We want to add a tabletop propane griddle with a hood to the range, for campers and people with a small patio who cook for a family and have no room for a stand-up grill. We expect to sell 100,000 a year. The flat cooking area should be at least 480 x 360 mm and take 100 N of food. People want one side hot and the other side gentle, with at least 6 kW in all. One cylinder should last at least 45 minutes at full flame. It has to light without matches or batteries, still be lightable by match if that fails, and keep burning in a breeze.

It runs on the usual 453 g propane cylinder, which we don't supply: CGA 600, 1 inch-20 thread, about 9 N full, and only vapour may be drawn from it. The burners work at 2.74 kPa. Shut and with the gas supply parts taken off, it must go in a locker 700 x 700 mm and 400 mm high, and one person has to carry it, so 20 kg at most. The hood should lift with under 25 N and stay open without being held. The cooking surface must come off without tools for cleaning, but mustn't tip when somebody throws the hood open. Grease has to collect somewhere that lifts out, at least 0.7 litre. It lives outdoors, from -18 to 50 °C.

We're a normal appliance maker: press shop, folding, tube work, machining, welding, coating, moulding and casting, with outside suppliers for fasteners, rubber, glass, castings, electrical parts and certified gas controls. Show me a design we can tool up for.

**Design reasoning**

**1. What the brief asks in numbers**

- Heat: 6 kW is the floor. The cylinder sets the ceiling: 0.453 kg x 50.3 MJ/kg = 22.8 MJ, and over 45 minutes that is 8.4 kW. I aim between them.
- Loads: 100 N of food, perhaps all over one support; 9 N of cylinder outside the body; a careless push on the open hood, which I take as 20 N.
- Heat movement: the plate may reach 300 °C while the body stays much cooler.

**2. Four lines of flame from two valves**

Each side gets its own valve, with a 1.01 mm jet. At 2.74 kPa and a discharge coefficient of 0.82 each jet gives about 3.3 kW, so 6.7 kW in all. A cylinder then lasts 22.8 MJ / 6.7 kW = 57 minutes.

A single straight tube per valve is the simplest burner. With one row of 45 ports of 2 mm it would burn 3,300 W / 141 mm² = 23 W/mm², and the flames would tend to lift. I use an H instead: two flame tubes joined by a cross tube, with 45 + 45 + 21 = 111 ports, or 9.5 W/mm². The four flame tubes stand 118 mm apart across the plate, and the cross tube's ports carry the flame from one leg to the other.

The tubes are 20 x 0.8 mm stainless steel 304, since they run at about 400 °C. The mixing tube is a plain 196 mm length with two 14 mm air holes and an adjustable shutter.

**3. A plate that is heavy enough, but portable**

The plate is 3 mm mild steel, 559 x 419 mm outside, with 547 x 407 mm flat inside the bends. It weighs about 7.4 kg of an 18.0 kg product. A 4 mm plate adds 2.5 kg and breaks the 20 kg limit. Cast iron 5 mm thick weighs 8.4 kg for the bed alone, against 5.5 kg in 3 mm steel, and breaks it too.

The front lip is 22 mm high for the spatula; the sides and back rise to 56 mm. Grease leaves by a drain cut right through the rear bend, so there is no sill. A sloping spout drips about 27 mm inside the cup, and a shield stands between cup and flames.

**4. Standing the plate off, and locking it**

Exhaust needs a way out, so the plate stands 30 mm above the body on four pins. A 27 mm skirt closes most of that gap at the front and sides against wind; the rear stays open. Four holes in the skirt admit a match.

Screws would hold the plate, but the brief rules out tools. Loose pegs would let it tip with the hood. So the two front pins are necked and enter keyholes: the plate slides back 11 mm and the rear pins drop into round holes. The necks stop lifting and the rear pins stop sliding. The plate grows 265 x 0.000012 x 280 = 0.9 mm a side at the pins; the holes give 1.2 mm.

Somebody will lift the griddle by its plate, and plain rear pins would then slip out and drop the body. So a knurled M4 thumb screw goes through each side wall into a 5.6 mm cross hole in the rear pin. The body weighs about 67 N and a full cup's grease 8 N; hanging, they put (67 x 86 + 8 x 349) / 251 = about 34 N on the two screws together. Sideways the hot plate slides along the screws. Lengthwise it grows 251 x 0.000012 x 280 = 0.8 mm between the pins, for which the cross holes give 0.8 mm and the keyholes 1.2 mm. To free the plate, both screws are turned back about 8 mm by hand, and they stay in their nuts.

**5. A hood that holds itself open**

A loose lid leaves the user with a hot hood and nowhere to put it. A hinge on the body would need brackets reaching 67 mm above its top, outside the plate, to put the pivots at the same height. I hinge the hood on the plate's rear corners, so both lift away together.

It opens to 100° and is past balance from about 79°, so it needs no stay. The hood weighs about 3.4 kg with its centre 225 mm ahead of the pivot, and the handle is 506 mm ahead: 33 N x 225 / 506 = 15 N to lift.

The stop is two flanges on the hood's rear edge, 460 mm long together, which lie flat on the plate's back wall. A 20 N push at the handle gives (20 x 506 + 33 x 82) / 28 = about 460 N there, or 1 N per mm of flange.

**6. Keeping the cylinder's weight off the gas seals**

Hung on the gas rail, the cylinder would work the valves' rubber seals: 9 N x 264 mm to the nearer valve is about 2.4 N m, before any knock. So a nut clamps the brass inlet in the control panel's end, and the body takes the load. The regulator holds the cylinder sloping 30° down from its valve, which should keep the valve end in vapour.

The rail is a 16 mm steel tube with one end pressed shut and welded. Each valve sits on it with a saddle seal, squeezed by a clamp whose ears stand 0.8 mm off so that the screws draw it tight.

**7. The body as one wrap**

Three separate walls would need joints at the corners that carry the plate. One U-shaped surround of 1 mm steel makes both sides and the back. Its top flanges carry the pins, and a 12 mm lip turned down from them stiffens the seats. A folded baffle closes the firebox behind the controls, cradles the burners and holds the spark electrodes. Eight louvres in the back and six in the bottom admit air.

**8. How the pieces are made**

- Surround: its blank is about 1.3 m long, large for a blanking die, so it is turret punched, folded and powder coated. Holes keep clear of the bends.
- Control panel, baffle, bottom panel, plate, skirts and hood ledge: blanked in dies, then folded where needed. Each is of one thickness.
- Clamps, tabs, shield, hat channel, spout and cup fittings: progressive dies.
- Hood skin, end caps, cup, shutters and knob bezels: pressed or drawn, then trimmed and pierced. They need generous radii, and the hood needs laps for spot welds.
- Burner tubes, rail and handle: cut, pierced or bent tube, welded or brazed.
- Plate pins, pivots, handle plugs and foot studs: cold headed. The front pins' necks are then turned, and the rear pins are cross-drilled.
- Inlet: turned. Knobs: glass-filled nylon, moulded. Handle bezels: die-cast aluminium. Feet: rubber moulded over their studs.
- Bought: valves with piezo igniters, jets, electrodes, regulator with pipe and collar, seals, screws, nuts and rivets. Certified gas controls save us qualifying our own.

**9. Order of assembly**

1. Press the nuts into the sheets. Rivet the hat channel to the bottom, and the bottom and data plate to the surround.
2. Rivet in the baffle. Tilt the welded burners in through it, mouth first.
3. Screw the burners and heat shield to the back wall, and the electrodes to the baffle.
4. Fit valves, bezels, rail and inlet to the control panel; leak test.
5. Slide the panel in, so that the nozzles enter the burners. Screw it fast, connect the leads and test fire.
6. Weld pins, skirts and spout to the plate. Weld and coat the hood, add its handle, and hang it on the plate.
7. Fit feet, plate with hood, thumb screws, knobs, cup and regulator.

**10. Check against the brief**

- Flat area 480 x 360 mm: met, 547 x 407 mm.
- 100 N of food: not met yet. With all of it over one pin I estimate about 130 MPa in the seat, which is close to the yield of soft sheet. Plate and hood add (73 + 33) / 4 = about 27 N a pin, which makes it about 165 MPa, and DC01 may yield from 140. The seats need a backing plate or thicker sheet, and are then to be tested.
- Separate heat on each side: met, two valves.
- 6 kW: met by calculation, 6.7 kW.
- 45 minutes: met by gas content, 57 minutes; a cold cylinder's pressure is to be tested.
- Spark lighting and burning in a breeze: to be tested. The spark gap is 4 mm, over the first port. Lighting by match: to be tested, since a long match has to slant in under the plate's front edge and through the skirt.
- Cylinder thread and 2.74 kPa: met by the regulator's socket and rating. Vapour draw is to be tested with a full, warm cylinder. Clearance from cylinder to table is about nil: the socket's mouth is 131 mm up, and a usual cylinder, some 100 mm across and 190 mm long outside it, reaches 190 x 0.5 + 50 x 0.87 = 138 mm lower, less the rounding of its base. The pipe must rise higher, and the clearance is to be tested too; the pipe swivels before its collar is tightened, so the slope can be eased, but that brings the liquid nearer the valve.
- Locker 700 x 700 x 400 mm: met, 599 x 602 x 325 mm over inlet, pivots, handle and cup grip, with the regulator off.
- 20 kg: met, 18.0 kg. That is still heavy for a tabletop unit.
- Hood under 25 N and self-holding: met, 15 N and 21° past balance.
- Plate off without tools: met, with two thumb screws turned by hand. Against tipping, the keyholes lock it to the body; a hood thrown open hard is to be tested. They are not meant for carrying the griddle by its plate. Somebody will still lift it that way, so the thumb screws hold the rear pins; this is to be tested with the body hanging from the plate. If the screws are left slack, the body can still drop. That stays open: a catch that locks by itself, such as a spring plunger, must take their place before release.
- Grease 0.7 litre: met, 0.79 litre to the brim, and the cup unhooks upward.
- Outdoors, -18 to 50 °C: to be tested, with the temperatures of feet, inlet seal, handle bezels, thumb screws and cup grip.
- 100,000 a year: not shown. Cycle times for the surround's punching and for the welding have to be worked out before tools are ordered.

The main trade-off is the open hood. With the rear feet 320 mm behind the body's front edge, I estimate that about 22 N backwards on its handle would lift the front feet. That is hardly more than the careless push of 20 N, so the rear feet stand at 350 mm, close into the body's rear corners. The griddle's centre is then 118 mm ahead of them and the handle 723 mm above the table: 177 N x 118 / 723 = about 29 N. A hood thrown open hard strikes a blow, which this sum doesn't cover, so that test stays.

design.py (build123d, millimetres) builds the pieces and their assembly, and ends with product, the parts list, where each made piece names the folder of its shop programs. Its other words: bodies: what moves as one, the first standing still; joins: how the copies of a body hold; joints: a tree, each at 0 in the pose drawn; after: joints that move first; holds_by: the pair that keeps a setting, or hand, or load; loose: taken away before the rest moves; stops: copies that meet at the end of a range; cables: drawn only; order: each copy with the way it comes from, and how far; show: about six seconds of the product at work; carries: the load of its use; yearly: how many are made in a year; spec: the ratings, loads, sizes and flows of such a product. Part 1 of 2:

FILE: design.py
"""Tabletop propane griddle with hood: two H burners under a 22 inch plate."""
from math import atan2, cos, degrees, pi, radians, sin, sqrt, tan

from build123d import *


# Body: origin under the middle of the surround's front edge
T = 1  # body sheet, bent at a radius of T
BODY_W, BODY_D, BODY_H = 550, 368, 112
TOP_FLANGE, BACK_FLANGE, LOW_FLANGE = 19, 13, 24
TOP_LIP, TOP_LIP_Y = 12, (45, 338)  # turned down from the top flanges, it stiffens the pins' seats
RECESS_L, RECESS_W, RECESS_R, RECESS_DEPTH, RECESS_Y = 263, 79, 14, 3, 188
LOUVRE_L, LOUVRE_W, LOUVRE_H = 80, 14, 6
BACK_LOUVRE_X, BACK_LOUVRE_Z = (-198, -80, 80, 198), (33, 87)
LOW_LOUVRE_X, LOW_LOUVRE_Y = 234, (115, 210, 305)
M4, M4_CLEAR, M6, M6_CLEAR, M8, M8_CLEAR = 4, 4.5, 6, 6.6, 8, 8.4
M4_NUT_HOLE, M6_NUT_HOLE = 5.4, 8.7  # for clinch nuts
RIVET_D, RIVET_HOLE, RIVET_HEAD = 4, 4.2, 8.4
FOOT_H, FOOT_TOP_D, FOOT_LOW_D, FOOT_X, FOOT_Y = 45, 25, 20, 262, (81, 350)  # the rear feet stand far back, against a push on the open hood
STUD_THREAD, STUD_COLLAR_D, STUD_COLLAR_T, STUD_SUNK = 7, 18, 2, 38  # the stud's shank stiffens the foot
BOTTOM_W, BOTTOM_FRONT, BOTTOM_BACK, BOTTOM_LIP, BOTTOM_RIVET_Y = 544, 36, 365, 9, (62, 200, 320)
HAT_W, HAT_D, HAT_H, HAT_TOP, HAT_BASE, HAT_Y, HAT_RIVET_X = 80, 30, 50, 28, 36, 215, 30
DATA_W, DATA_D, DATA_EDGE, DATA_RIVET_Y = 115, 110, 9, 356
PANEL_PLAY = 0.2  # a side, for the two coats
PANEL_W, PANEL_H, PANEL_D, PANEL_EAR, PANEL_RETURN = BODY_W - 2 * (T + PANEL_PLAY), 100, 49, 14, 12
PANEL_SCREW_Y, PANEL_SCREW_Z = 7, (27, 85)
BAFFLE_W, BAFFLE_D, BAFFLE_FOOT = 542, 42, 16
BAFFLE_PORT, CRADLE_PLAY = (36, 23), 0.5  # its foot cradles the inlet tube, its height lets the burner tilt out
TOP_RIVET, LOW_RIVET = (264, 21), (180, 51)
SHIELD_W, SHIELD_Z, SHIELD_GAP, SHIELD_NOTCH, SHIELD_TAB, SHIELD_TAB_Z = 240, (8, 105), 11, 38, 24, (58, 77)

# Burners: origin on the inlet tube's axis, in the plane of the body's front edge
KNOB_X, KNOB_Z = 118, 50
LEG_X = KNOB_X / 2
TUBE_D, TUBE_WALL, TUBE_FLAT, FLAME_Y = 20, 0.8, 14, (62, 362)
FLAME_L, CROSS_Y = FLAME_Y[1] - FLAME_Y[0], sum(FLAME_Y) / 2
PORT_D, PORT_PITCH, FLAME_PORTS, CROSS_PORTS = 2, 5, 45, 21
FEED_D, COPE_SHORT = 16, 4  # hole behind each coped end; the horns stop short of the axis
MOUTH_Y, AIR_D, AIR_Y, SHUTTER_SCREW_Y, SHUTTER_PILOT, WINDOW_W, WINDOW_R, SHUTTER_TURN = 12, 14, 22, 33, 2.3, 12, 3, 35
SHUTTER_T, SHUTTER_BORE, SHUTTER_L, SHUTTER_R, SHUTTER_SLOT = 0.6, TUBE_D + 0.3, 29, 2.4, (9.6, 3.2)
SHUTTER_Y = MOUTH_Y - SHUTTER_R + 0.5
TAB_W, TAB_FOOT, TAB_H, TAB_HOLE_Z = 28, 18, 23, 16
SPARK_GAP = 4  # the needle stands straight over the row of ports, in the gas from the first
ROD_D, ROD_UP, ROD_DOWN, WIRE_D, WIRE_TIP, WIRE_BEND, SPARK_PLUG, BRACKET_PITCH, BRACKET_T = 7, 50, 25, 2.5, 12, 6, 9, 15, 1.2

# Valves and rail
STEM_D, STEM_FLAT, STEM_OUT, STEM_PUSH, STEM_HOLE, VALVE_TURN = 8, 6.5, 39.5, 3, 12, 180
VALVE_D, VALVE_L, VALVE_SCREW_X, PLUG_D, NOZZLE_D, NOZZLE_L, JET_BORE = 24, 46, 16.5, 12, 9, 17, 1.01
VALVE_PORT, VALVE_SPIGOT, METER_W, METER_DEPTH = 3.5, 5.8, 1, (1.5, 0.85, 0.2)  # the plug's groove at high, medium and low
PIEZO, PIEZO_Z = (70, 16, 16), -16
RAIL_D, RAIL_WALL, RAIL_Y, RAIL_DROP, RAIL_HOLE, RAIL_FLAT = 16, 1, -14, 24, 6.5, 12
RAIL_X, RAIL_KNEE, RAIL_SLOPE, RAIL_R, INLET_Z = (-165, 262), 155, 35, 32, 60
RAIL_RISE = INLET_Z - KNOB_Z + RAIL_DROP
RAIL_BEHIND = PANEL_D - T + RAIL_Y  # from the valve's front plate
CLAMP_W, CLAMP_L, CLAMP_T, CLAMP_SCREW, CLAMP_DRAW = 17, 50, 2, 18, 0.8  # its ears stand off the saddle, so the screws squeeze the rail
PAD_D, PAD_T, POCKET_D, POCKET_DEPTH = 11, 2.5, 13.5, 1.9  # the rail seal, squeezed by a quarter
INLET_D, INLET_PITCH, INLET_THREAD, INLET_FLANGE_D, INLET_PLUG, INLET_HOLE = 12, 1, 18, 18, 8, 12.5
INLET_BORE, INLET_WAY, INLET_STEP = 3.5, 6, -8  # the gas way in the spigot and behind it, and where the wider drill's point ends
NIPPLE_BORE, SPIGOT_L, RING_D, RING_CORD, RING_Z = 7.5, 12, 5, 1.5, 6  # the regulator's nipple, and the O-ring that seals in it
SPIGOT_D, GROOVE_W = NIPPLE_BORE - 0.1, 2
INLET_GROOVES = ((RING_D + 0.2, RING_Z - GROOVE_W / 2), (INLET_D - 1.4, -INLET_THREAD))  # diameter and start: the O-ring's, and the thread's relief
INLET_X = PANEL_W / 2 - T + INLET_THREAD  # the face that the collar draws the nipple against
INLET_FLANGE, INLET_PLUG_D = INLET_X - INLET_THREAD - RAIL_X[1], RAIL_D - 2 * RAIL_WALL - 0.3

# Regulator: origin on the inlet's end face
NUT_D, NUT_X, NIPPLE_D = 16, (-12, 27), 10.8
PIPE_D, PIPE_BORE, PIPE_RUN, PIPE_R, PIPE_RISE, PIPE_LEAN = 6.5, 4, 91, 18, 58, 30
REGULATOR_D, REGULATOR_Y, REGULATOR_Z, SOCKET_D, SOCKET_Y, SOCKET_Z = 58, 12, 23, 31, 52, 2
CYLINDER_THREAD = 25.4  # CGA 600 cylinder socket, 1 inch-20

# Knobs
KNOB_D, KNOB_FRONT_D, KNOB_FACE_D, KNOB_L, KNOB_CHAMFER, KNOB_WALL, KNOB_RIBS, KNOB_GAP = 59, 56, 44, 36, 5, 2.5, 60, 5
POINTER_W, POINTER_H = 10, 2
HUB_D, KNOB_SEAT, CLIP_L, CLIP_T = 13.5, STEM_OUT - T - KNOB_GAP, 7, 0.3
BEZEL_D, BEZEL_INNER_D, BEZEL_H, BEZEL_T = 78, 62, 6.5, 0.6

# Plate: origin on its underside, above the body's origin
PLATE_W, PLATE_Y, PLATE_T, LIP_H, WALL_H, WALL_SWEEP = 559, (-19, 400), 3, 22, 56, 105
DRAIN_W, DRAIN_H, DRAIN_D, NOTCH_Y, NOTCH_W, NOTCH_D = 70, 14, 15, 362, 10, 20
SPOUT_W, SPOUT_L, SPOUT_Y, SPOUT_SLOPE, SPOUT_HEEL = 82, 28, 380, 25, 6
PIN_X, PIN_Y, PIN_D, PIN_H, PIN_STEP_D, PIN_STEP = 265, (66, 317), 16, 30, 13, 3
NECK_D, NECK_L, EYE_D, PIN_PLAY, LOCK_SLIDE = 5, 2.5, 11.6, 2.4, 11  # the hot plate grows 0.9 a side
LOCK_TIP, REAR_TIP = (10, 16, 3), (8, 15, 3)  # diameter, length and lead-in; a plate that misses its keyholes stands plainly askew
CATCH_Z, CATCH_L, CATCH_HOLE = 104, 12, M4 + 1.6  # thumb screws through the side walls hold the rear pins
SKIRT_W, SKIRT_X, SKIRT_Y, SKIRT_H, SKIRT_T, MATCH_HOLE, MATCH_Z = 490, 250, (24, 332), 27, 1.2, (26, 13), -14.5
PLATE_Z = FOOT_H + BODY_H + PIN_H

# Hood: origin level with its lower edge, above the body's origin
HOOD_W, HOOD_Y, HOOD_H, HOOD_T, HOOD_LIFT = 584, (-34, 408), 132, 0.8, 6
CROWN_R, NOSE_R, HEEL_R, TOE_R, CAP_FLANGE, CAP_R = 1500, 22, 15, 5, 11, 1.6
CAP_EDGE = 3  # the caps' flange where it passes the plate
STOP_R, STOP_L, STOP_NOTCH, STOP_PITCH = 3.2, 5, 90, 320  # the skin's rear flanges, which lie flat on the plate's back wall when it is open
BOSS_D, BOSS_RIM, BOSS_H = 170, 4, 1.5
PIVOT_Y, PIVOT_Z, PIVOT_D, PIVOT_HEAD_D, PIVOT_HEAD, PIVOT_THREAD, PIVOT_PLAY = 386, 31, 11, 14, 4, 12.5, 0.5
PIVOT_KEY, PIVOT_SOCKET, WASHER_T, PIVOT_SHOULDER = 4, 3, 2, (HOOD_W - PLATE_W) / 2 + PIVOT_PLAY
HOOD_OPEN = 100
HOOD_TAIL = PIVOT_Z + 0.1 + (PLATE_Y[1] + STOP_R - PIVOT_Y - (HOOD_Y[1] - 2 * HOOD_T + STOP_R - PIVOT_Y) * cos(radians(HOOD_OPEN))) / sin(radians(HOOD_OPEN))  # where their bend starts
LEDGE_W, LEDGE_D, LEDGE_T, LEDGE_PROUD, BACKING_W, BACKING_H, REST_X, REST_D = 560, 6, 1.2, 1.5, 340, 44, (174, 270), 18
HANDLE_D, HANDLE_WALL, HANDLE_X, HANDLE_Z, HANDLE_OUT, HANDLE_R = 25, 1, 130, 25, 85, 60
HANDLE_PLUG_L, HANDLE_PLUG_D = 7, HANDLE_D - 2 * HANDLE_WALL - 0.4
ROSE_D, ROSE_H, ROSE_FLOOR = 36, 6, 2
HOOD_Z, SKIN_Y, SKIN_HALF = PLATE_Z + HOOD_LIFT, HOOD_Y[0] + HOOD_T, HOOD_W / 2 - HOOD_T - CAP_R

# Grease cup, in the body's frame
CUP_W, CUP_D, CUP_H, CUP_T, CUP_R, CUP_FLOOR_R, CUP_GAP, CUP_TOP = 185, 75, 60, 0.6, 18, 7, 10, 115
RIM_R, RIM_CURL, RIM_W = 3, 115, 6
HOOK_W, HOOK_LIP, HOOK_H, SLOT_Y, SLOT_W = 90, 8, 37, 361, 4
GRIP_W, GRIP_L = 30, 16

UP, DOWN = (Align.CENTER, Align.CENTER, Align.MIN), (Align.CENTER, Align.CENTER, Align.MAX)
CUT = Mode.SUBTRACT
SIDES = (-1, 1)


def facing(at, way, along=None):
    """A place whose z axis points the given way."""
    return Plane(origin=at, x_dir=along, z_dir=way).location


def strip(*points, t=T, r=None):
    """Section of bent sheet, from the corners of its middle line."""
    with BuildSketch() as section:
        with BuildLine():
            FilletPolyline(*points, radius=(r or t) + t / 2)
        trace(line_width=t)
    return section.sketch


def curl(start, heading, angle, t, r, leg=0):
    """Section of a turned edge, from where its middle line leaves the wall; r is its outside radius."""
    with BuildSketch() as section:
        with BuildLine():
            arc = JernArc(start, heading, r - t / 2, angle)
            if leg:
                PolarLine(arc @ 1, leg, direction=arc % 1)
        trace(line_width=t)
    return section.sketch


def fold(plane, start, end, section):
    """Adds a section from start to end along the plane's normal."""
    extrude(plane.offset(start) * section, end - start, plane.z_dir)


def holes(d, places, depth=2 * T):
    with Locations(*places):
        Cylinder(d / 2, 2 * depth, mode=CUT)


def emboss(shape, places):
    """Raises a form from the sheet's face; its underside is the same shape one thickness lower."""
    add([place * shape for place in places])
    add([place * Pos(0, 0, -T) * shape for place in places], mode=CUT)


def louvre():
    with BuildPart() as hood:
        with BuildSketch(Plane.XZ):
            Trapezoid(LOUVRE_L, LOUVRE_H, 45, align=(Align.CENTER, Align.MIN))
        extrude(amount=LOUVRE_W, both=True)
        with BuildSketch(Plane.YZ):
            Polygon((-LOUVRE_W / 2, 0), (LOUVRE_W / 2, 0), (-LOUVRE_W / 2, LOUVRE_H), align=None)
        extrude(amount=LOUVRE_L, both=True, mode=Mode.INTERSECT)
    return hood.part


def recess():
    with BuildPart() as field:
        with BuildSketch(Plane.XY.offset(RECESS_DEPTH)):
            RectangleRounded(RECESS_L, RECESS_W, RECESS_R)
        with BuildSketch():
            RectangleRounded(RECESS_L + 2 * RECESS_DEPTH, RECESS_W + 2 * RECESS_DEPTH, RECESS_R + RECESS_DEPTH)
        loft()
    return field.part


def turned(*profile):
    """A solid of revolution about z, from (radius, z) corners."""
    with BuildPart() as solid:
        with BuildSketch(Plane.XZ):
            with BuildLine():
                Polyline(*profile, close=True)
            make_face()
        revolve(axis=Axis.Z)
    return solid.part


ACROSS, ALONG = Plane.YZ, Plane.XZ  # sections drawn in y, z and in x, z; ALONG's normal is -y
RECESSES = [facing((s * (BODY_W / 2 - T), RECESS_Y, BODY_H / 2), (-s, 0, 0), (0, 1, 0)) for s in SIDES]
BACK_LOUVRES = [facing((x, BODY_D - T, z), (0, -1, 0), (-1, 0, 0)) for x in BACK_LOUVRE_X for z in BACK_LOUVRE_Z]
LOW_LOUVRES = [facing((s * LOW_LOUVRE_X, y, 2 * T), (0, 0, 1), (0, s, 0)) for s in SIDES for y in LOW_LOUVRE_Y]
LEGS = [s * KNOB_X + k * LEG_X for s in SIDES for k in SIDES]
BURNER_NUTS = [facing((x, BODY_D, KNOB_Z + TAB_HOLE_Z), (0, 1, 0)) for x in LEGS]
PANEL_NUTS = [facing((s * (PANEL_W / 2 - T), PANEL_SCREW_Y, z), (-s, 0, 0)) for s in SIDES for z in PANEL_SCREW_Z]
CATCH_NUTS = [facing((s * (BODY_W / 2 - T), PIN_Y[1], CATCH_Z), (-s, 0, 0)) for s in SIDES]
FEET = [Pos(s * FOOT_X, y) for s in SIDES for y in FOOT_Y]
BOTTOM_RIVETS = [facing((s * FOOT_X, y, 0), (0, 0, -1)) for s in SIDES for y in BOTTOM_RIVET_Y]
HAT_RIVETS = [facing((s * HAT_RIVET_X, HAT_Y, T), (0, 0, -1)) for s in SIDES]
LOW_RIVETS = [facing((s * LOW_RIVET[0], LOW_RIVET[1], T), (0, 0, -1)) for s in SIDES]
TOP_RIVETS = [Pos(s * TOP_RIVET[0], TOP_RIVET[1], BODY_H) for s in SIDES]
DATA_RIVET = facing((0, DATA_RIVET_Y, -T), (0, 0, -1))
VALVES = [facing((s * KNOB_X, T - PANEL_D, KNOB_Z), (0, -1, 0), (1, 0, 0)) for s in SIDES]
VALVE_SCREWS = [Pos(s * VALVE_SCREW_X, 0) for s in SIDES]
CLAMP_PLACE = facing((0, -RAIL_DROP, -RAIL_BEHIND), (0, -1, 0), (0, 0, 1))  # on the valve
CLAMP_SCREWS = [Pos(s * CLAMP_SCREW, 0) for s in SIDES]
ELECTRODES = [facing((s * (KNOB_X + LEG_X), BAFFLE_D, KNOB_Z + TUBE_D / 2 + SPARK_GAP + WIRE_BEND), (0, 1, 0), (0, 0, 1)) for s in SIDES]
SPARK_NUTS = [place * facing((BRACKET_PITCH, 0, -T), (0, 0, -1)) for place in ELECTRODES]
SHUTTER_SCREW = Rot(0, SHUTTER_TURN / 2, 0) * facing((0, SHUTTER_SCREW_Y, 0), (0, 0, -1), (1, 0, 0))  # on the inlet tube's axis
HANDLE_ENDS = [facing((s * HANDLE_X, SKIN_Y, HANDLE_Z), (0, -1, 0), (1, 0, 0)) for s in SIDES]


def make_surround():
    x, y, low, top = (BODY_W - T) / 2, BODY_D - T / 2, T / 2, BODY_H - T / 2
    lip = BODY_W / 2 - TOP_FLANGE - 1.5 * T
    with BuildPart() as surround:
        fold(Plane.XY, 3 * T, BODY_H - 3 * T, strip((-x, 0), (-x, y), (x, y), (x, 0)))
        for s in SIDES:
            fold(ALONG, 3 * T - BODY_D, 0, strip((s * (BODY_W / 2 - LOW_FLANGE), low), (s * x, low), (s * x, top), (s * (BODY_W / 2 - TOP_FLANGE), top)))
            fold(ALONG, -TOP_LIP_Y[1], -TOP_LIP_Y[0], strip((s * PIN_X, top), (s * lip, top), (s * lip, BODY_H - TOP_LIP)))
        half = BODY_W / 2 - LOW_FLANGE - T
        fold(ACROSS, -half, half, strip((BODY_D - LOW_FLANGE, low), (y, low), (y, top), (BODY_D - BACK_FLANGE, top)))
        emboss(recess(), RECESSES)
        emboss(louvre(), BACK_LOUVRES)
        holes(M4_NUT_HOLE, BURNER_NUTS + CATCH_NUTS)
        holes(M4_CLEAR, PANEL_NUTS, 3 * T)
        holes(RIVET_HOLE, BOTTOM_RIVETS + TOP_RIVETS + [DATA_RIVET], 3 * T)
        holes(M6 + 1, FEET)
        with BuildSketch(Plane.XY.offset(BODY_H)):
            for y, d in ((PIN_Y[0] - LOCK_SLIDE, EYE_D), (PIN_Y[1], REAR_TIP[0] + PIN_PLAY)):
                with Locations((-PIN_X, y), (PIN_X, y)):
                    Circle(d / 2)
            with Locations(*[(s * PIN_X, PIN_Y[0] - LOCK_SLIDE / 2) for s in SIDES]):
                SlotCenterToCenter(LOCK_SLIDE, NECK_D + PIN_PLAY, rotation=90)  # keyholes lock the front pins
            with Locations((0, SLOT_Y)):
                SlotCenterToCenter(HOOK_W + 2, SLOT_W)  # takes the cup's hook
        extrude(amount=-T, mode=CUT)
    return surround.part


def make_bottom_panel():
    with BuildPart() as bottom:
        with Locations((0, (BOTTOM_FRONT + 3 * T + BOTTOM_BACK) / 2, T)):
            Box(BOTTOM_W, BOTTOM_BACK - BOTTOM_FRONT - 3 * T, T, align=UP)
        fillet(bottom.edges().filter_by(Axis.Z), 2)
        half, y = BODY_W / 2 - LOW_FLANGE - 2, BOTTOM_FRONT + T / 2
        fold(ACROSS, -half, half, strip((y, 2 * T - BOTTOM_LIP), (y, 1.5 * T), (y + 10, 1.5 * T)))
        emboss(louvre(), LOW_LOUVRES)
        holes(RIVET_HOLE, BOTTOM_RIVETS + HAT_RIVETS + LOW_RIVETS, 3 * T)
        holes(M6_NUT_HOLE, FEET, 3 * T)
        holes(9, [DATA_RIVET], 4 * T)
    return bottom.part


def make_hat_channel():
    half = [(HAT_W / 2, T / 2), (HAT_BASE / 2, T / 2), (HAT_TOP / 2, HAT_H - T / 2)]
    with BuildPart() as hat:
        fold(ALONG, -HAT_D / 2, HAT_D / 2, strip(*half, *[(-x, z) for x, z in half[::-1]]))
        holes(RIVET_HOLE, [Pos(s * HAT_RIVET_X, 0) for s in SIDES])
    return hat.part


def make_data_plate():
    with BuildPart() as plate:
        with BuildSketch():
            with Locations((0, DATA_EDGE - DATA_D / 2)):
                RectangleRounded(DATA_W, DATA_D, 6)
            Circle(RIVET_HOLE / 2, mode=CUT)
        extrude(amount=T)
    return plate.part


def make_baffle():
    y, low, top = BAFFLE_D - T / 2, 2.5 * T, BODY_H - 1.5 * T
    with BuildPart() as baffle:
        fold(ACROSS, -BAFFLE_W / 2, BAFFLE_W / 2, strip((T / 2, PANEL_H + T / 2), (T / 2, top), (y, top), (y, low), (BAFFLE_D + BAFFLE_FOOT, low)))
        fillet(baffle.edges().filter_by(Axis.Y).filter_by_position(Axis.Y, 0, T).group_by(Axis.Z)[0], 4)
        with BuildSketch(ALONG.offset(-y)):
            with Locations(*[(s * KNOB_X, KNOB_Z - TUBE_D / 2 - CRADLE_PLAY + BAFFLE_PORT[0] / 2) for s in SIDES]):
                SlotOverall(*BAFFLE_PORT, rotation=90)
        extrude(amount=T, both=True, mode=CUT)
        holes(ROD_D + 1, ELECTRODES)
        holes(RIVET_HOLE, TOP_RIVETS + LOW_RIVETS, 3 * T)
        holes(M4_NUT_HOLE, SPARK_NUTS)
    return baffle.part


def make_heat_shield():
    face, seat = BODY_D - SHIELD_GAP - T / 2, BODY_D - 2.5 * T  # its tabs lie on the inner burner tabs
    tip, step = SHIELD_TAB_Z
    with BuildPart() as shield:
        with BuildSketch(ALONG.offset(-face)):
            with Locations((0, sum(SHIELD_Z) / 2)):
                RectangleRounded(SHIELD_W, SHIELD_Z[1] - SHIELD_Z[0], 5)
            with Locations((-LEG_X, 0), (LEG_X, 0)):
                Rectangle(SHIELD_NOTCH, 2 * (step + 3 * T), mode=CUT)
        extrude(amount=T / 2, both=True)
        for s in SIDES:
            fold(ACROSS, s * LEG_X - SHIELD_TAB / 2, s * LEG_X + SHIELD_TAB / 2, strip((face, step + 5), (face, step), (seat, step), (seat, tip)))
        holes(M4_CLEAR, BURNER_NUTS[1:3], 4 * T)
    return shield.part

def make_control_panel():
    x, y, low, top = (PANEL_W - T) / 2, T / 2 - PANEL_D, T / 2, PANEL_H - T / 2
    with BuildPart() as panel:
        fold(Plane.XY, 2.5 * T, PANEL_H - 2.5 * T, strip((-x, PANEL_EAR), (-x, y), (x, y), (x, PANEL_EAR)))
        fold(ACROSS, 2 * T - x, x - 2 * T, strip((PANEL_RETURN - PANEL_D, low), (y, low), (y, top), (0, top)))
        with Locations((0, 3 * T - PANEL_D, top)):  # the top laps over the ends
            Box(PANEL_W, PANEL_D - 3 * T, T, align=(Align.CENTER, Align.MIN, Align.CENTER))
        with Locations(*[(s * x, 3 * T - PANEL_D, PANEL_H / 2) for s in SIDES]):
            Box(T, PANEL_D - 3 * T, PANEL_H - 2 * T - 0.4, align=(Align.CENTER, Align.MIN, Align.CENTER))
        holes(STEM_HOLE, VALVES)
        holes(M4_CLEAR, [valve * screw for valve in VALVES for screw in VALVE_SCREWS])
        holes(M4_NUT_HOLE, PANEL_NUTS)
        holes(INLET_HOLE, [facing((x, RAIL_Y, INLET_Z), (1, 0, 0))])  # the inlet is clamped in it by a nut
    return panel.part

def pressed_end(d, wall, flat):
    """A tube's end pressed shut: from the tip at z = 0 to where it is round again."""
    wide = pi * (d - wall) / 2 + wall
    with BuildPart() as end:
        with BuildSketch():
            Rectangle(wide, 2 * wall)
        extrude(amount=flat)
        for inset, mode in ((0, Mode.ADD), (wall - 0.1, CUT)):
            with BuildSketch(Plane.XY.offset(flat)):
                Rectangle(wide - 2 * inset, 2 * (wall - inset))
            with BuildSketch(Plane.XY.offset(flat + 1.2 * d)):
                Circle(d / 2 - (wall if inset else 0))
            loft(mode=mode)
    return end.part


def make_flame_tube():
    with BuildPart() as tube:
        with BuildSketch(ALONG):
            Circle(TUBE_D / 2)
            Circle(TUBE_D / 2 - TUBE_WALL, mode=CUT)
        extrude(amount=FLAME_L / 2 - TUBE_FLAT - 1.2 * TUBE_D, both=True)
        with Locations(*[facing((0, s * FLAME_L / 2, 0), (0, -s, 0), (1, 0, 0)) for s in SIDES]):
            add(pressed_end(TUBE_D, TUBE_WALL, TUBE_FLAT))
        with GridLocations(0, PORT_PITCH, 1, FLAME_PORTS):
            Cylinder(PORT_D / 2, TUBE_D, align=UP, mode=CUT)
        Cylinder(FEED_D / 2, TUBE_D, rotation=(0, 90, 0), align=UP, mode=CUT)
    return tube.part


def make_cross_tube():
    with BuildPart() as tube:
        with BuildSketch(ACROSS):
            Circle(TUBE_D / 2)
            Circle(TUBE_D / 2 - TUBE_WALL, mode=CUT)
        extrude(amount=LEG_X - COPE_SHORT, both=True)
        holes(TUBE_D, [facing((s * LEG_X, 0, 0), (0, 1, 0)) for s in SIDES], TUBE_D)  # coped to the flame tubes
        with GridLocations(PORT_PITCH, 0, CROSS_PORTS, 1):  # these carry the flame across
            Cylinder(PORT_D / 2, TUBE_D, align=UP, mode=CUT)
        Cylinder(FEED_D / 2, TUBE_D, rotation=(90, 0, 0), align=UP, mode=CUT)
    return tube.part


def make_inlet_tube():
    with BuildPart() as tube:
        with BuildSketch(ALONG.offset(-MOUTH_Y)):
            Circle(TUBE_D / 2)
            Circle(TUBE_D / 2 - TUBE_WALL, mode=CUT)
        extrude(amount=MOUTH_Y + COPE_SHORT - CROSS_Y)
        holes(TUBE_D, [facing((0, CROSS_Y, 0), (1, 0, 0))], TUBE_D)  # coped to the cross tube
        holes(AIR_D, [facing((0, AIR_Y, 0), (1, 0, 0))], TUBE_D)
        holes(SHUTTER_PILOT, [SHUTTER_SCREW * Pos(0, 0, TUBE_D / 2)])
    return tube.part


def shutter_cup(grow, length=SHUTTER_L):
    """The shutter's inside, grown by so much; its floor lies at z = 0."""
    with BuildPart() as cup:
        with Locations((0, 0, -grow)):
            Cylinder(SHUTTER_BORE / 2 + grow, length + grow, align=UP)
        fillet(cup.edges().group_by(Axis.Z)[0], SHUTTER_R + grow)
    return cup.part


def make_air_shutter():
    with BuildPart() as shutter:
        add(shutter_cup(SHUTTER_T))
        add(shutter_cup(0), mode=CUT)
        holes(NOZZLE_D + 0.4, [Pos()])
        with BuildSketch(ACROSS):  # air windows
            with Locations((0, AIR_Y - SHUTTER_Y)):
                RectangleRounded(WINDOW_W, AIR_D, WINDOW_R)
        extrude(amount=TUBE_D, both=True, mode=CUT)
        with BuildSketch(ALONG):  # it turns on this slot to set the air, and the screw locks it
            with Locations((0, SHUTTER_SCREW_Y - SHUTTER_Y)):
                SlotOverall(*SHUTTER_SLOT)
        extrude(amount=-TUBE_D, mode=CUT)
    return shutter.part


def make_burner_tab():
    y, z = -T / 2, TUBE_WALL + T / 2
    with BuildPart() as tab:
        fold(ACROSS, -TAB_W / 2, TAB_W / 2, strip((-TAB_FOOT, z), (y, z), (y, TAB_H)))
        holes(M4_CLEAR, [facing((0, 0, TAB_HOLE_Z), (0, 1, 0))])
    return tab.part


def make_gas_rail():
    knee = RAIL_KNEE + RAIL_RISE / tan(radians(RAIL_SLOPE))
    start = RAIL_X[0] + RAIL_FLAT + 1.2 * RAIL_D
    with BuildPart() as rail:
        with BuildLine(ALONG):
            FilletPolyline((start, 0), (RAIL_KNEE, 0), (knee, RAIL_RISE), (RAIL_X[1], RAIL_RISE), radius=RAIL_R)
        with BuildSketch(ACROSS.offset(start)):
            Circle(RAIL_D / 2)
            Circle(RAIL_D / 2 - RAIL_WALL, mode=CUT)
        sweep()
        add(facing((RAIL_X[0], 0, 0), (1, 0, 0), (0, 1, 0)) * pressed_end(RAIL_D, RAIL_WALL, RAIL_FLAT))  # its seam is welded gas-tight; the bead isn't drawn
        with Locations((-KNOB_X, 0), (KNOB_X, 0)):
            Cylinder(RAIL_HOLE / 2, RAIL_D, align=UP, mode=CUT)
    return rail.part


INLET_PROFILE = [(SPIGOT_D / 2 - 0.5, SPIGOT_L), (SPIGOT_D / 2, SPIGOT_L - 1), (SPIGOT_D / 2, 0), (INLET_D / 2 - 0.7, 0), (INLET_D / 2, -0.7), (INLET_D / 2, -INLET_THREAD),
                 (INLET_FLANGE_D / 2, -INLET_THREAD), (INLET_FLANGE_D / 2, -INLET_THREAD - INLET_FLANGE), (INLET_PLUG_D / 2, -INLET_THREAD - INLET_FLANGE),
                 (INLET_PLUG_D / 2, 0.5 - INLET_THREAD - INLET_FLANGE - INLET_PLUG), (INLET_PLUG_D / 2 - 0.5, -INLET_THREAD - INLET_FLANGE - INLET_PLUG)]


def make_inlet_fitting():
    end = INLET_PROFILE[-1][1]
    with BuildPart() as fitting:
        add(turned((0, SPIGOT_L), *INLET_PROFILE, (0, end)))
        for d, z in INLET_GROOVES:
            with BuildSketch(Plane.XY.offset(z)):
                Circle(INLET_D / 2)
                Circle(d / 2, mode=CUT)
            extrude(amount=GROOVE_W, mode=CUT)
        holes(INLET_BORE, [Pos()], SPIGOT_L)
        add(turned((0, INLET_STEP), (INLET_WAY / 2, INLET_STEP - 0.3 * INLET_WAY), (INLET_WAY / 2, end), (0, end)), mode=CUT)
    return fitting.part


def make_valve_clamp():
    seat, z = (RAIL_D + CLAMP_T) / 2 * sqrt(2), CLAMP_DRAW + CLAMP_T / 2  # a vee that the rail lies in
    with BuildPart() as clamp:
        with BuildSketch(ALONG):
            with BuildLine():
                FilletPolyline((-CLAMP_L / 2, z), (z - seat, z), (0, seat), (seat - z, z), (CLAMP_L / 2, z), radius=(1.5 * CLAMP_T, 6, 1.5 * CLAMP_T))
            trace(line_width=CLAMP_T)
        extrude(amount=CLAMP_W / 2, both=True)
        holes(M4_CLEAR, CLAMP_SCREWS, 2 * CLAMP_T)
    return clamp.part


def saddle_pad(d, t):
    """A disc that is curved to the rail and lies on the floor of the saddle's pocket."""
    with BuildPart() as pad:
        with BuildSketch(ALONG):
            Circle(RAIL_D / 2 + POCKET_DEPTH)
            Circle(RAIL_D / 2 + POCKET_DEPTH - t, mode=CUT)
        extrude(amount=d, both=True)
        Cylinder(d / 2, RAIL_D, align=DOWN, mode=Mode.INTERSECT)
        holes(VALVE_SPIGOT, [Pos()], RAIL_D)
    return pad.part


def make_rail_seal():
    return saddle_pad(PAD_D, PAD_T)


def make_valve_body():
    with BuildPart() as body:
        with BuildSketch():
            SlotOverall(2 * VALVE_SCREW_X + 10, 10)
        extrude(amount=-5)
        Cylinder(VALVE_D / 2, VALVE_L, align=DOWN)
        Cylinder(NOZZLE_D / 2, VALVE_L + NOZZLE_L, align=DOWN)
        chamfer(body.edges().group_by(Axis.Z)[0], 0.6)
        with Locations((0, (VALVE_D + PIEZO[1]) / 2 - 1, PIEZO_Z)):  # hammer and crystal
            Box(*PIEZO)
        with Locations(CLAMP_PLACE):  # the saddle
            Box(CLAMP_L - 4, CLAMP_W, RAIL_D / 2 + 3, align=DOWN)
            Cylinder(CLAMP_W / 2 - 0.5, RAIL_DROP, align=DOWN)
            Cylinder(RAIL_D / 2, CLAMP_W + 2, rotation=(90, 0, 0), mode=CUT)
            add(saddle_pad(POCKET_D, PAD_T), mode=CUT)
        with Locations(CLAMP_PLACE * Pos(0, 0, 3 - RAIL_D / 2)):
            Cylinder(VALVE_SPIGOT / 2, 5, align=DOWN)  # the spigot that enters the rail
            Cylinder(VALVE_PORT / 2, RAIL_DROP - RAIL_D / 2 + 3, align=DOWN, mode=CUT)
        holes(M4, [CLAMP_PLACE * screw for screw in CLAMP_SCREWS], 9)
        holes(M4, VALVE_SCREWS, 6)
        add(turned((0, 0), (STEM_D / 2 + 0.1, 0), (STEM_D / 2 + 0.1, -4), (PLUG_D / 2 + 0.05, -4), (PLUG_D / 2 + 0.05, 6 - VALVE_L), (VALVE_PORT / 2, 6 - VALVE_L),
                   (VALVE_PORT / 2, 6 - VALVE_L - NOZZLE_L), (M6 / 2, 6 - VALVE_L - NOZZLE_L), (M6 / 2, -VALVE_L - NOZZLE_L), (0, -VALVE_L - NOZZLE_L)), mode=CUT)
    return body.part


def make_valve_plug():
    with BuildPart() as plug:
        add(turned((0, -8 - STEM_PUSH), (STEM_D / 2 + 0.05, -8 - STEM_PUSH), (STEM_D / 2 + 0.05, -4), (PLUG_D / 2, -4), (PLUG_D / 2, 6 - VALVE_L),
                   (2, 6 - VALVE_L), (2, 3 - RAIL_BEHIND), (0, 3 - RAIL_BEHIND)))
        with Locations(facing((0, 0, -RAIL_BEHIND), (-1, 0, 0))):  # full flame at 90 degrees
            Cylinder(VALVE_PORT / 2, PLUG_D, align=UP, mode=CUT)
        with BuildSketch(Plane.XY.offset(-RAIL_BEHIND)):  # a tapering groove from that port throttles it, without a break, to low at 180
            with BuildLine():
                floor = ThreePointArc(*[Vector(depth - PLUG_D / 2, 0).rotate(Axis.Z, -45 * k) for k, depth in enumerate(METER_DEPTH)])
                Polyline(floor @ 1, (0, PLUG_D), (-PLUG_D, PLUG_D), (-PLUG_D, 0), floor @ 0)
            make_face()
        extrude(amount=METER_W / 2, both=True, mode=CUT)
    return plug.part


def stem_section(grow=0):
    with BuildSketch() as section:
        Circle(STEM_D / 2 + grow)
        split(bisect_by=ALONG.offset(STEM_FLAT - STEM_D / 2 + grow), keep=Keep.BOTTOM)
    return section.sketch


def make_valve_stem():
    with BuildPart() as stem:
        with Locations((0, 0, -8)):
            Cylinder(STEM_D / 2, 16, align=UP)
        extrude(stem_section(), STEM_OUT, (0, 0, 1))
        chamfer(stem.edges().group_by(Axis.Z)[-1], 0.5)
    return stem.part


def make_gas_jet():
    with BuildPart() as jet:
        Cylinder(M6 / 2, 4.5, align=DOWN)
        with BuildSketch():
            RegularPolygon(3.5, 6, major_radius=False)
        extrude(amount=2.5)
        with Locations((0, 0, 2.5)):
            Cone(3.1, 2.1, 1, align=UP)
        add(turned((0, -4.5), (1.5, -4.5), (1.5, 1), (JET_BORE / 2, 2), (JET_BORE / 2, 3.5), (0, 3.5)), mode=CUT)
    return jet.part


def make_electrode_ceramic():
    with BuildPart() as ceramic:
        with Locations((0, 0, -ROD_DOWN)):
            Cylinder(ROD_D / 2, ROD_UP + ROD_DOWN, align=UP)
        with Locations((0, 0, BRACKET_T)):
            Cylinder(ROD_D / 2 + 1.5, 4, align=UP)
        holes(WIRE_D, [Pos()], ROD_UP)
    return ceramic.part


def make_electrode_wire():
    top = ROD_UP + WIRE_TIP - WIRE_D / 2
    with BuildPart() as wire:
        with BuildLine():
            FilletPolyline((0, 0, -ROD_DOWN), (0, 0, top), (-WIRE_BEND, 0, top), radius=1.2 * WIRE_D)
        with BuildSketch(Plane.XY.offset(-ROD_DOWN)):
            Circle(WIRE_D / 2)
        sweep()
        with Locations((0, 0, -ROD_DOWN)):
            Cylinder(2, SPARK_PLUG, align=DOWN)
    return wire.part


def make_electrode_bracket():
    with BuildPart() as bracket:
        with BuildSketch():
            SlotCenterToCenter(BRACKET_PITCH, 12)
        extrude(amount=BRACKET_T)
        holes(ROD_D + 0.04, [Pos(-BRACKET_PITCH / 2, 0)])
        holes(4.3, [Pos(BRACKET_PITCH / 2, 0)])
    return bracket.part.moved(Pos(BRACKET_PITCH / 2, 0))


def regulator_housing():
    """Built on the pipe's upper end."""
    r, z = REGULATOR_D / 2, REGULATOR_Z
    socket = facing((0, SOCKET_Y, SOCKET_Z), (0, -1, 0))
    with BuildPart() as body:
        with Locations((0, REGULATOR_Y)):  # bowl, crimped rim, cover and spring cap
            add(turned((0, z - 12), (r - 12, z - 12), (r - 4, z - 3), (r - 1, z - 3), (r, z - 2), (r, z + 2), (r - 1, z + 3), (r - 5, z + 3), (r - 6, z + 6),
                       (13, z + 15), (11, z + 15), (11, z + 21), (10, z + 22), (0, z + 22)))
            with PolarLocations(r - 11, 6, 30):  # vents sunk in the cover
                with Locations((0, 0, z + 8)):
                    Box(4, 8, 6, align=UP, mode=CUT)
            with PolarLocations(r - 9, 6):  # ribs under the bowl
                with Locations(Pos(0, 0, z - 6.5) * Rot(0, -45, 0)):
                    Box(11, 2, 4)
        with BuildSketch():  # outlet nut and boss
            RegularPolygon(7.5, 6, major_radius=False)
        extrude(amount=5)
        Cylinder(7, z - 5, align=UP)
        with Locations((-10, 3, 7), (10, 3, 7)):
            Cylinder(3.5, z - 11, align=UP)
        with Locations((0, 27, 2)):  # inlet neck
            Box(16, 18, 22)
            Box(22, 14, 14, align=UP)
        with Locations(socket):
            add(turned((0, 0), (SOCKET_D / 2, 0), (SOCKET_D / 2, 16), (12, 18), (12, 24), (0, 24)))
            Cylinder(CYLINDER_THREAD / 2, 13, align=UP, mode=CUT)
            Cylinder(3, 14, align=UP)  # the probe
        with BuildLine(ACROSS):  # the gas way; seat and diaphragm aren't drawn
            FilletPolyline((SOCKET_Y, SOCKET_Z), (26, SOCKET_Z), (26, 15), (0, 15), (0, 0), radius=3)
        with BuildSketch(socket):
            Circle(1.5)
        sweep(mode=CUT)
    return body.part


def make_regulator():
    with BuildPart() as regulator:
        with BuildLine(ALONG):
            FilletPolyline((0, 0), (PIPE_RUN, 0), (PIPE_RUN, PIPE_RISE), radius=PIPE_R)
        with BuildSketch(ACROSS):
            Circle(PIPE_D / 2)
            Circle(PIPE_BORE / 2, mode=CUT)
        sweep()
        add(Pos(PIPE_RUN, 0, PIPE_RISE) * regulator_housing())
        with Locations(Rot(0, 90, 0)):  # the nipple that slips over the inlet's spigot
            add(turned((PIPE_BORE / 2, 0), (NIPPLE_D / 2, 0), (NIPPLE_D / 2, NUT_X[1] - 3), (PIPE_BORE / 2, NUT_X[1] - 3)))
            Cylinder(NIPPLE_BORE / 2, SPIGOT_L + 1, align=UP, mode=CUT)
            Cone(NIPPLE_BORE / 2 + 0.6, NIPPLE_BORE / 2, 1.6, align=UP, mode=CUT)  # leads the O-ring in
    return regulator.part


def make_regulator_collar():
    start, end = NUT_X
    with BuildPart() as collar:
        add(turned((INLET_D / 2, start), (NUT_D / 2, start), (NUT_D / 2, end - 0.7), (NUT_D / 2 - 0.7, end), (PIPE_D / 2 + 0.1, end), (PIPE_D / 2 + 0.1, end - 3),
                   (NIPPLE_D / 2 + 0.1, end - 3), (NIPPLE_D / 2 + 0.1, 2), (INLET_D / 2, 2)))
    return collar.part


def knob_shell(inset):
    """The knob's plain outside, moved in by so much."""
    shoulder, drop = KNOB_L - KNOB_CHAMFER, 0.45 * inset
    return turned((0, 0), (KNOB_D / 2 - 0.7 - inset, 0), (KNOB_FRONT_D / 2 - 0.7 - inset, shoulder - drop), (KNOB_FACE_D / 2 - drop, KNOB_L - inset), (0, KNOB_L - inset))


def make_knob():
    shoulder = KNOB_L - KNOB_CHAMFER
    with BuildPart() as knob:
        add(knob_shell(0))
        Cylinder(KNOB_D / 2, 2, align=UP)
        for d, z in ((KNOB_D - 0.2, 2), (KNOB_FRONT_D, shoulder - 0.5)):  # ribbed rim
            with BuildSketch(Plane.XY.offset(z)):
                Polygon(*[Vector(d / 2 - 0.9 * (k % 2), 0).rotate(Axis.Z, 180 * k / KNOB_RIBS) for k in range(2 * KNOB_RIBS)], align=None)
        loft(ruled=True)
        with BuildSketch(Plane.XY.offset(KNOB_L)):  # sunk upper half of the face, with slanted ribs
            Circle(KNOB_FACE_D / 2 - 1)
            split(bisect_by=ALONG, keep=Keep.BOTTOM)
            with Locations(Rot(0, 0, -30)):
                with GridLocations(4.5, 0, 9, 1):
                    Rectangle(1.5, KNOB_D, mode=CUT)
        extrude(amount=-0.8, mode=CUT)
        with BuildPart():  # pointer
            with BuildSketch():
                with Locations((0, KNOB_D / 4 + 2)):
                    RectangleRounded(POINTER_W + 1, KNOB_D / 2 + 8, 3)
            extrude(amount=KNOB_L + POINTER_H, taper=1.5)
            add(turned((0, 0), (KNOB_FRONT_D / 2 + 0.65, 0), (KNOB_FRONT_D / 2 + 0.2, shoulder + 1.5), (KNOB_FACE_D / 2, KNOB_L + POINTER_H), (0, KNOB_L + POINTER_H)), mode=Mode.INTERSECT)
        with Locations((0, 13, KNOB_L + POINTER_H)):
            Box(5, 12, 1.2, mode=CUT)
        add(knob_shell(KNOB_WALL - 0.3), mode=CUT)
        with Locations((0, 0, 4)):
            Cone(HUB_D / 2 - 0.5, HUB_D / 2, KNOB_L - KNOB_WALL - 3, align=UP)
        extrude(stem_section(CLIP_T - 0.02), KNOB_SEAT, (0, 0, 1), mode=CUT)  # seats the spring clip for the 8 mm flatted stem
        loft([stem_section(CLIP_T + 0.3), Pos(0, 0, KNOB_SEAT - CLIP_L) * stem_section(CLIP_T + 0.02)], mode=CUT)
    return knob.part


def make_knob_clip():
    with BuildPart() as clip:
        with BuildSketch():
            add(stem_section(CLIP_T))
            add(stem_section(-0.03), mode=CUT)
            Rectangle(1, STEM_D, align=(Align.CENTER, Align.MIN), mode=CUT)
        extrude(amount=-CLIP_L)
    return clip.part


def bezel_pressing():
    """The bezel before it is trimmed: floor, crown, cone and flange."""
    r, z = BEZEL_INNER_D / 2, BEZEL_T / 2
    crown, edge = Vector(r + 1, BEZEL_H + 1.6), Vector(BEZEL_D / 2, 0.75 * BEZEL_T)
    foot = edge + (edge - crown) / 3
    with BuildPart() as pressing:
        with BuildSketch(ALONG):
            add(strip((0, z), (r - 0.5, z), crown, foot, (BEZEL_D, foot.Y), t=BEZEL_T, r=2 * BEZEL_T))
        revolve(axis=Axis.Z)
    return pressing.part


def make_knob_bezel():
    with BuildPart() as bezel:
        add(bezel_pressing())
        Cylinder(BEZEL_D / 2, 4 * BEZEL_H, mode=Mode.INTERSECT)
        holes(STEM_HOLE, [Pos()])
        with PolarLocations(VALVE_SCREW_X, 4):
            Hole(M4_CLEAR / 2)
    return bezel.part


def make_griddle_plate():
    t, (front, back) = PLATE_T, PLATE_Y
    x, bend = (PLATE_W - t) / 2, 2 * t + 0.5  # corner seams and reliefs are welded grease-tight; the beads aren't drawn
    with BuildPart() as plate:
        fold(ACROSS, bend - PLATE_W / 2, PLATE_W / 2 - bend, strip((front + t / 2, LIP_H), (front + t / 2, t / 2), (back - t / 2, t / 2), (back - t / 2, WALL_H), t=t))
        fold(ALONG, bend - back, -front - bend, strip((-x, LIP_H), (-x, t / 2), (x, t / 2), (x, LIP_H), t=t))
        for y, h in ((front + t / 2, LIP_H), (back - t / 2, WALL_H)):
            with Locations((0, y, bend)):
                Box(PLATE_W - 2 * t - 0.6, t, h - bend, align=UP)
        with BuildSketch(ACROSS.offset(-x), ACROSS.offset(x)):
            with BuildLine():
                Polyline((front, LIP_H), (front, bend), (back, bend), (back, WALL_H), (front + WALL_SWEEP, WALL_H))
                TangentArc((front + WALL_SWEEP, WALL_H), (front, LIP_H), tangent=(-1, 0))
            make_face()
            with Locations((NOTCH_Y, WALL_H)):
                SlotOverall(2 * NOTCH_D, NOTCH_W, rotation=90, mode=CUT)
        extrude(amount=t / 2, both=True)
        with Locations((0, PIVOT_Y, PIVOT_Z + HOOD_LIFT)):
            Cylinder(M8_CLEAR / 2, PLATE_W, rotation=(0, 90, 0), mode=CUT)
        with BuildSketch():  # drain
            Polygon((-DRAIN_W / 2, back), (-DRAIN_W / 2, back - 3 * t), (0, back - DRAIN_D), (DRAIN_W / 2, back - 3 * t), (DRAIN_W / 2, back), align=None)
        extrude(amount=DRAIN_H, dir=(0, 0, 1), mode=CUT)
    return plate.part

def make_spout():
    t, x = SKIRT_T, (SPOUT_W - SKIRT_T) / 2
    with BuildPart() as spout:  # closes round the drain from below, and drips well inside the cup
        fold(ALONG, -SPOUT_L, -SPOUT_HEEL, strip((-x, SPOUT_L), (-x, -t / 2), (x, -t / 2), (x, SPOUT_L), t=t))
        Box(SPOUT_W - 4 * t, SPOUT_L, t, align=(Align.CENTER, Align.MIN, Align.MAX))
        split(bisect_by=Plane.XY.rotated((SPOUT_SLOPE, 0, 0)), keep=Keep.BOTTOM)
        fillet(spout.edges().filter_by(Axis.X).group_by(Axis.Z)[-1], 3)
    return spout.part


def make_skirt():
    with BuildPart() as skirt:
        with BuildSketch(ALONG):
            Rectangle(SKIRT_W, SKIRT_H, align=(Align.CENTER, Align.MAX))
            with Locations(*[(leg, MATCH_Z) for leg in LEGS]):
                SlotOverall(*MATCH_HOLE, mode=CUT)
        extrude(amount=-SKIRT_T)
    return skirt.part


def make_side_skirt():
    with BuildPart() as skirt:
        Box(SKIRT_T, SKIRT_Y[1] - SKIRT_Y[0], SKIRT_H, align=DOWN)
    return skirt.part

def pin_profile(d, tip, lead):
    return [(0, 0), (PIN_D / 2 - 0.4, 0), (PIN_D / 2, -0.4), (PIN_D / 2, PIN_STEP - PIN_H), (PIN_STEP_D / 2, PIN_STEP - PIN_H - 0.6), (PIN_STEP_D / 2, -PIN_H),
            (d / 2, -PIN_H), (d / 2, lead - PIN_H - tip), (d / 2 - 0.6 * lead, -PIN_H - tip), (0, -PIN_H - tip)]


def make_rear_pin():
    with BuildPart() as pin:
        add(turned(*pin_profile(*REAR_TIP)))
        holes(CATCH_HOLE, [facing((0, 0, CATCH_Z - BODY_H - PIN_H), (1, 0, 0))], PIN_D)  # takes the thumb screw
    return pin.part


def make_lock_pin():
    with BuildPart() as pin:
        add(turned(*pin_profile(*LOCK_TIP)))
        with BuildSketch(Plane.XY.offset(-PIN_H)):
            Circle(PIN_D / 2)
            Circle(NECK_D / 2, mode=CUT)
        extrude(amount=-NECK_L, mode=CUT)
    return pin.part


def hood_outline(inset, low=None):
    """The hood from the side, moved in by so much; with low, its walls run straight down to there."""
    (front, back), crown = (HOOD_Y[0] + inset, HOOD_Y[1] - inset), CROWN_R - inset
    with BuildSketch() as side:
        with Locations((HOOD_Y[1], HOOD_H - CROWN_R)):
            Circle(crown)
        with Locations((front, inset if low is None else low)):
            Rectangle(back - front, 3 * HOOD_H, align=Align.MIN, mode=Mode.INTERSECT)
        fillet(side.vertices().sort_by(Axis.Y)[2:], NOSE_R - inset)
        if low is None:
            toe, heel = side.vertices().group_by(Axis.Y)[0].sort_by(Axis.X)
            fillet(toe, TOE_R - inset)
            fillet(heel, HEEL_R - inset)
    return side.sketch


def hood_form(inset, half, low):
    """All that lies under one face of the skin, with the round boss."""
    y = sum(HOOD_Y) / 2
    lean = atan2(HOOD_Y[1] - y, sqrt(CROWN_R**2 - (HOOD_Y[1] - y) ** 2))
    with BuildPart() as form:
        with Locations(Pos(0, HOOD_Y[1], HOOD_H - CROWN_R) * Rot(degrees(lean), 0, 0) * Pos(0, 0, CROWN_R - inset - 4)):
            Cone(BOSS_D / 2 + 3 * BOSS_RIM / BOSS_H, BOSS_D / 2 - 3 * BOSS_RIM / BOSS_H, 6, align=UP)
        extrude(ACROSS * hood_outline(inset - BOSS_H, low), half, both=True, mode=Mode.INTERSECT)
        fold(ACROSS, -half, half, hood_outline(inset, low))
    return form.part


def skin_pressing(half, low, leg):
    """The skin before it is trimmed: down to low in front, and with a rear flange of that leg."""
    with BuildPart() as skin:
        add(hood_form(HOOD_T, half, low))
        add(hood_form(2 * HOOD_T, half, low), mode=CUT)
        with Locations((0, HOOD_Y[1], HOOD_TAIL)):
            Box(2 * half, 10, HOOD_H, align=DOWN, mode=CUT)
        fold(ACROSS, -half, half, curl((HOOD_Y[1] - 1.5 * HOOD_T, HOOD_TAIL), (0, -1), HOOD_OPEN, HOOD_T, STOP_R, leg))
    return skin.part


def make_hood_skin():
    with BuildPart() as skin:
        add(skin_pressing(SKIN_HALF, LEDGE_PROUD, STOP_L))
        with Locations(*[(k * STOP_PITCH, HOOD_Y[1] - HOOD_T, HOOD_TAIL) for k in (-1, 0, 1)]):  # clear of the caps and the drain
            Box(STOP_NOTCH, 20, 10, align=(Align.CENTER, Align.MIN, Align.MAX), mode=CUT)
        with Locations(*[(s * HOOD_W / 2, SKIN_Y, TOE_R) for s in SIDES]):  # clear of the caps' corners
            Box(2 * CAP_FLANGE + 1, 10, HOOD_H, align=DOWN, mode=CUT)
        holes(M6_CLEAR, HANDLE_ENDS)
    return skin.part


def cap_form(inset, side, depth=CAP_FLANGE):
    """All that lies within one face of an end cap, whose outer face is x = 0."""
    with BuildPart() as form:
        extrude(ACROSS.offset(-side * inset) * hood_outline(inset), depth - inset, (-side, 0, 0))
        fillet(form.faces().sort_by(Axis.X)[-(side > 0)].edges(), CAP_R + HOOD_T - inset)
    return form.part


def end_cap(side):
    with BuildPart() as cap:
        add(cap_form(0, side))
        add(cap_form(HOOD_T, side), mode=CUT)
        with Locations((-side * CAP_FLANGE, HOOD_Y[0] + TOE_R, HOOD_TAIL)):  # cut back below and behind, clear of the plate's wall
            Box(2 * (CAP_FLANGE - CAP_EDGE), HOOD_W, HOOD_H, align=(Align.CENTER, Align.MIN, Align.MAX), mode=CUT)
        holes(PIVOT_D + 0.4, [facing((0, PIVOT_Y, PIVOT_Z), (1, 0, 0))])
    return cap.part


def make_left_cap():
    return end_cap(-1)


def make_right_cap():
    return end_cap(1)


def make_hood_ledge():
    t = LEDGE_T
    y, low, top = SKIN_Y + HOOD_T + t / 2, 2 * t, LIP_H - HOOD_LIFT - t
    with BuildPart() as ledge:  # the hood's inward return, which keeps fingers off the skin's cut edge, as a piece of its own
        with BuildSketch(ALONG.offset(-y)) as web:
            with Locations((0, low)):
                Rectangle(LEDGE_W, top - low, align=(Align.CENTER, Align.MIN))
                Rectangle(BACKING_W, BACKING_H, align=(Align.CENTER, Align.MIN))  # backs the handle
            fillet(web.vertices().group_by(Axis.Y)[-1], 5)
        extrude(amount=t / 2, both=True)
        fold(ACROSS, -LEDGE_W / 2, LEDGE_W / 2, curl((y, low), (0, -1), 90, t, 2 * t, LEDGE_D))
        for s in SIDES:  # these rest on the plate's lip
            fold(ACROSS, s * REST_X[0], s * REST_X[1], curl((y, top), (0, 1), -90, t, 2 * t, REST_D))
        holes(M6_CLEAR + 0.6, HANDLE_ENDS, 3)
    return ledge.part


PIVOT_PROFILE = [(0, PIVOT_HEAD), (PIVOT_HEAD_D / 2 - 0.8, PIVOT_HEAD), (PIVOT_HEAD_D / 2, PIVOT_HEAD - 0.8), (PIVOT_HEAD_D / 2, 0), (PIVOT_D / 2, 0), (PIVOT_D / 2, -PIVOT_SHOULDER),
                 (M8 / 2, -PIVOT_SHOULDER), (M8 / 2, 0.8 - PIVOT_SHOULDER - PIVOT_THREAD), (M8 / 2 - 0.8, -PIVOT_SHOULDER - PIVOT_THREAD), (0, -PIVOT_SHOULDER - PIVOT_THREAD)]


def make_pivot_screw():
    with BuildPart() as screw:  # its head is knurled
        add(turned(*PIVOT_PROFILE))
        with BuildSketch(Plane.XY.offset(PIVOT_HEAD)):
            RegularPolygon(PIVOT_KEY / 2, 6, major_radius=False)
        extrude(amount=-PIVOT_SOCKET, mode=CUT)
    return screw.part


def make_handle():
    with BuildPart() as handle:
        with BuildLine():
            FilletPolyline((-HANDLE_X, 0), (-HANDLE_X, -HANDLE_OUT), (HANDLE_X, -HANDLE_OUT), (HANDLE_X, 0), radius=HANDLE_R)
        with BuildSketch(facing((-HANDLE_X, 0, 0), (0, -1, 0))):
            Circle(HANDLE_D / 2)
            Circle(HANDLE_D / 2 - HANDLE_WALL, mode=CUT)
        sweep()
    return handle.part


def make_handle_plug():
    with BuildPart() as plug:
        Cylinder(HANDLE_PLUG_D / 2, HANDLE_PLUG_L, align=UP)
        chamfer(plug.edges().filter_by(GeomType.CIRCLE), 0.5)
        Hole(M6 / 2)
    return plug.part


def make_handle_bezel():
    seat = HANDLE_D / 2 + 0.4
    with BuildPart() as bezel:
        add(turned((M6_CLEAR / 2, 0), (ROSE_D / 2, 0), (ROSE_D / 2 - 0.05, 2), (seat + 2, ROSE_H), (seat + 0.3, ROSE_H), (seat, ROSE_FLOOR), (M6_CLEAR / 2 + 0.1, ROSE_FLOOR)))
        fillet(bezel.edges().filter_by(GeomType.CIRCLE).group_by(Axis.Z)[-1], 0.6)
        fillet(bezel.edges().filter_by(GeomType.CIRCLE).filter_by(lambda e: abs(e.radius - seat) < 0.01), 0.4)
    return bezel.part


def cup_form(inset):
    """All that lies within one face of the cup, whose wall ends at z = 0."""
    with BuildPart() as form:
        with BuildSketch():
            RectangleRounded(CUP_W - 2 * inset, CUP_D - 2 * inset, CUP_R - inset)
        extrude(amount=inset - CUP_H)
        fillet(form.edges().group_by(Axis.Z)[0], CUP_FLOOR_R - inset)
    return form.part
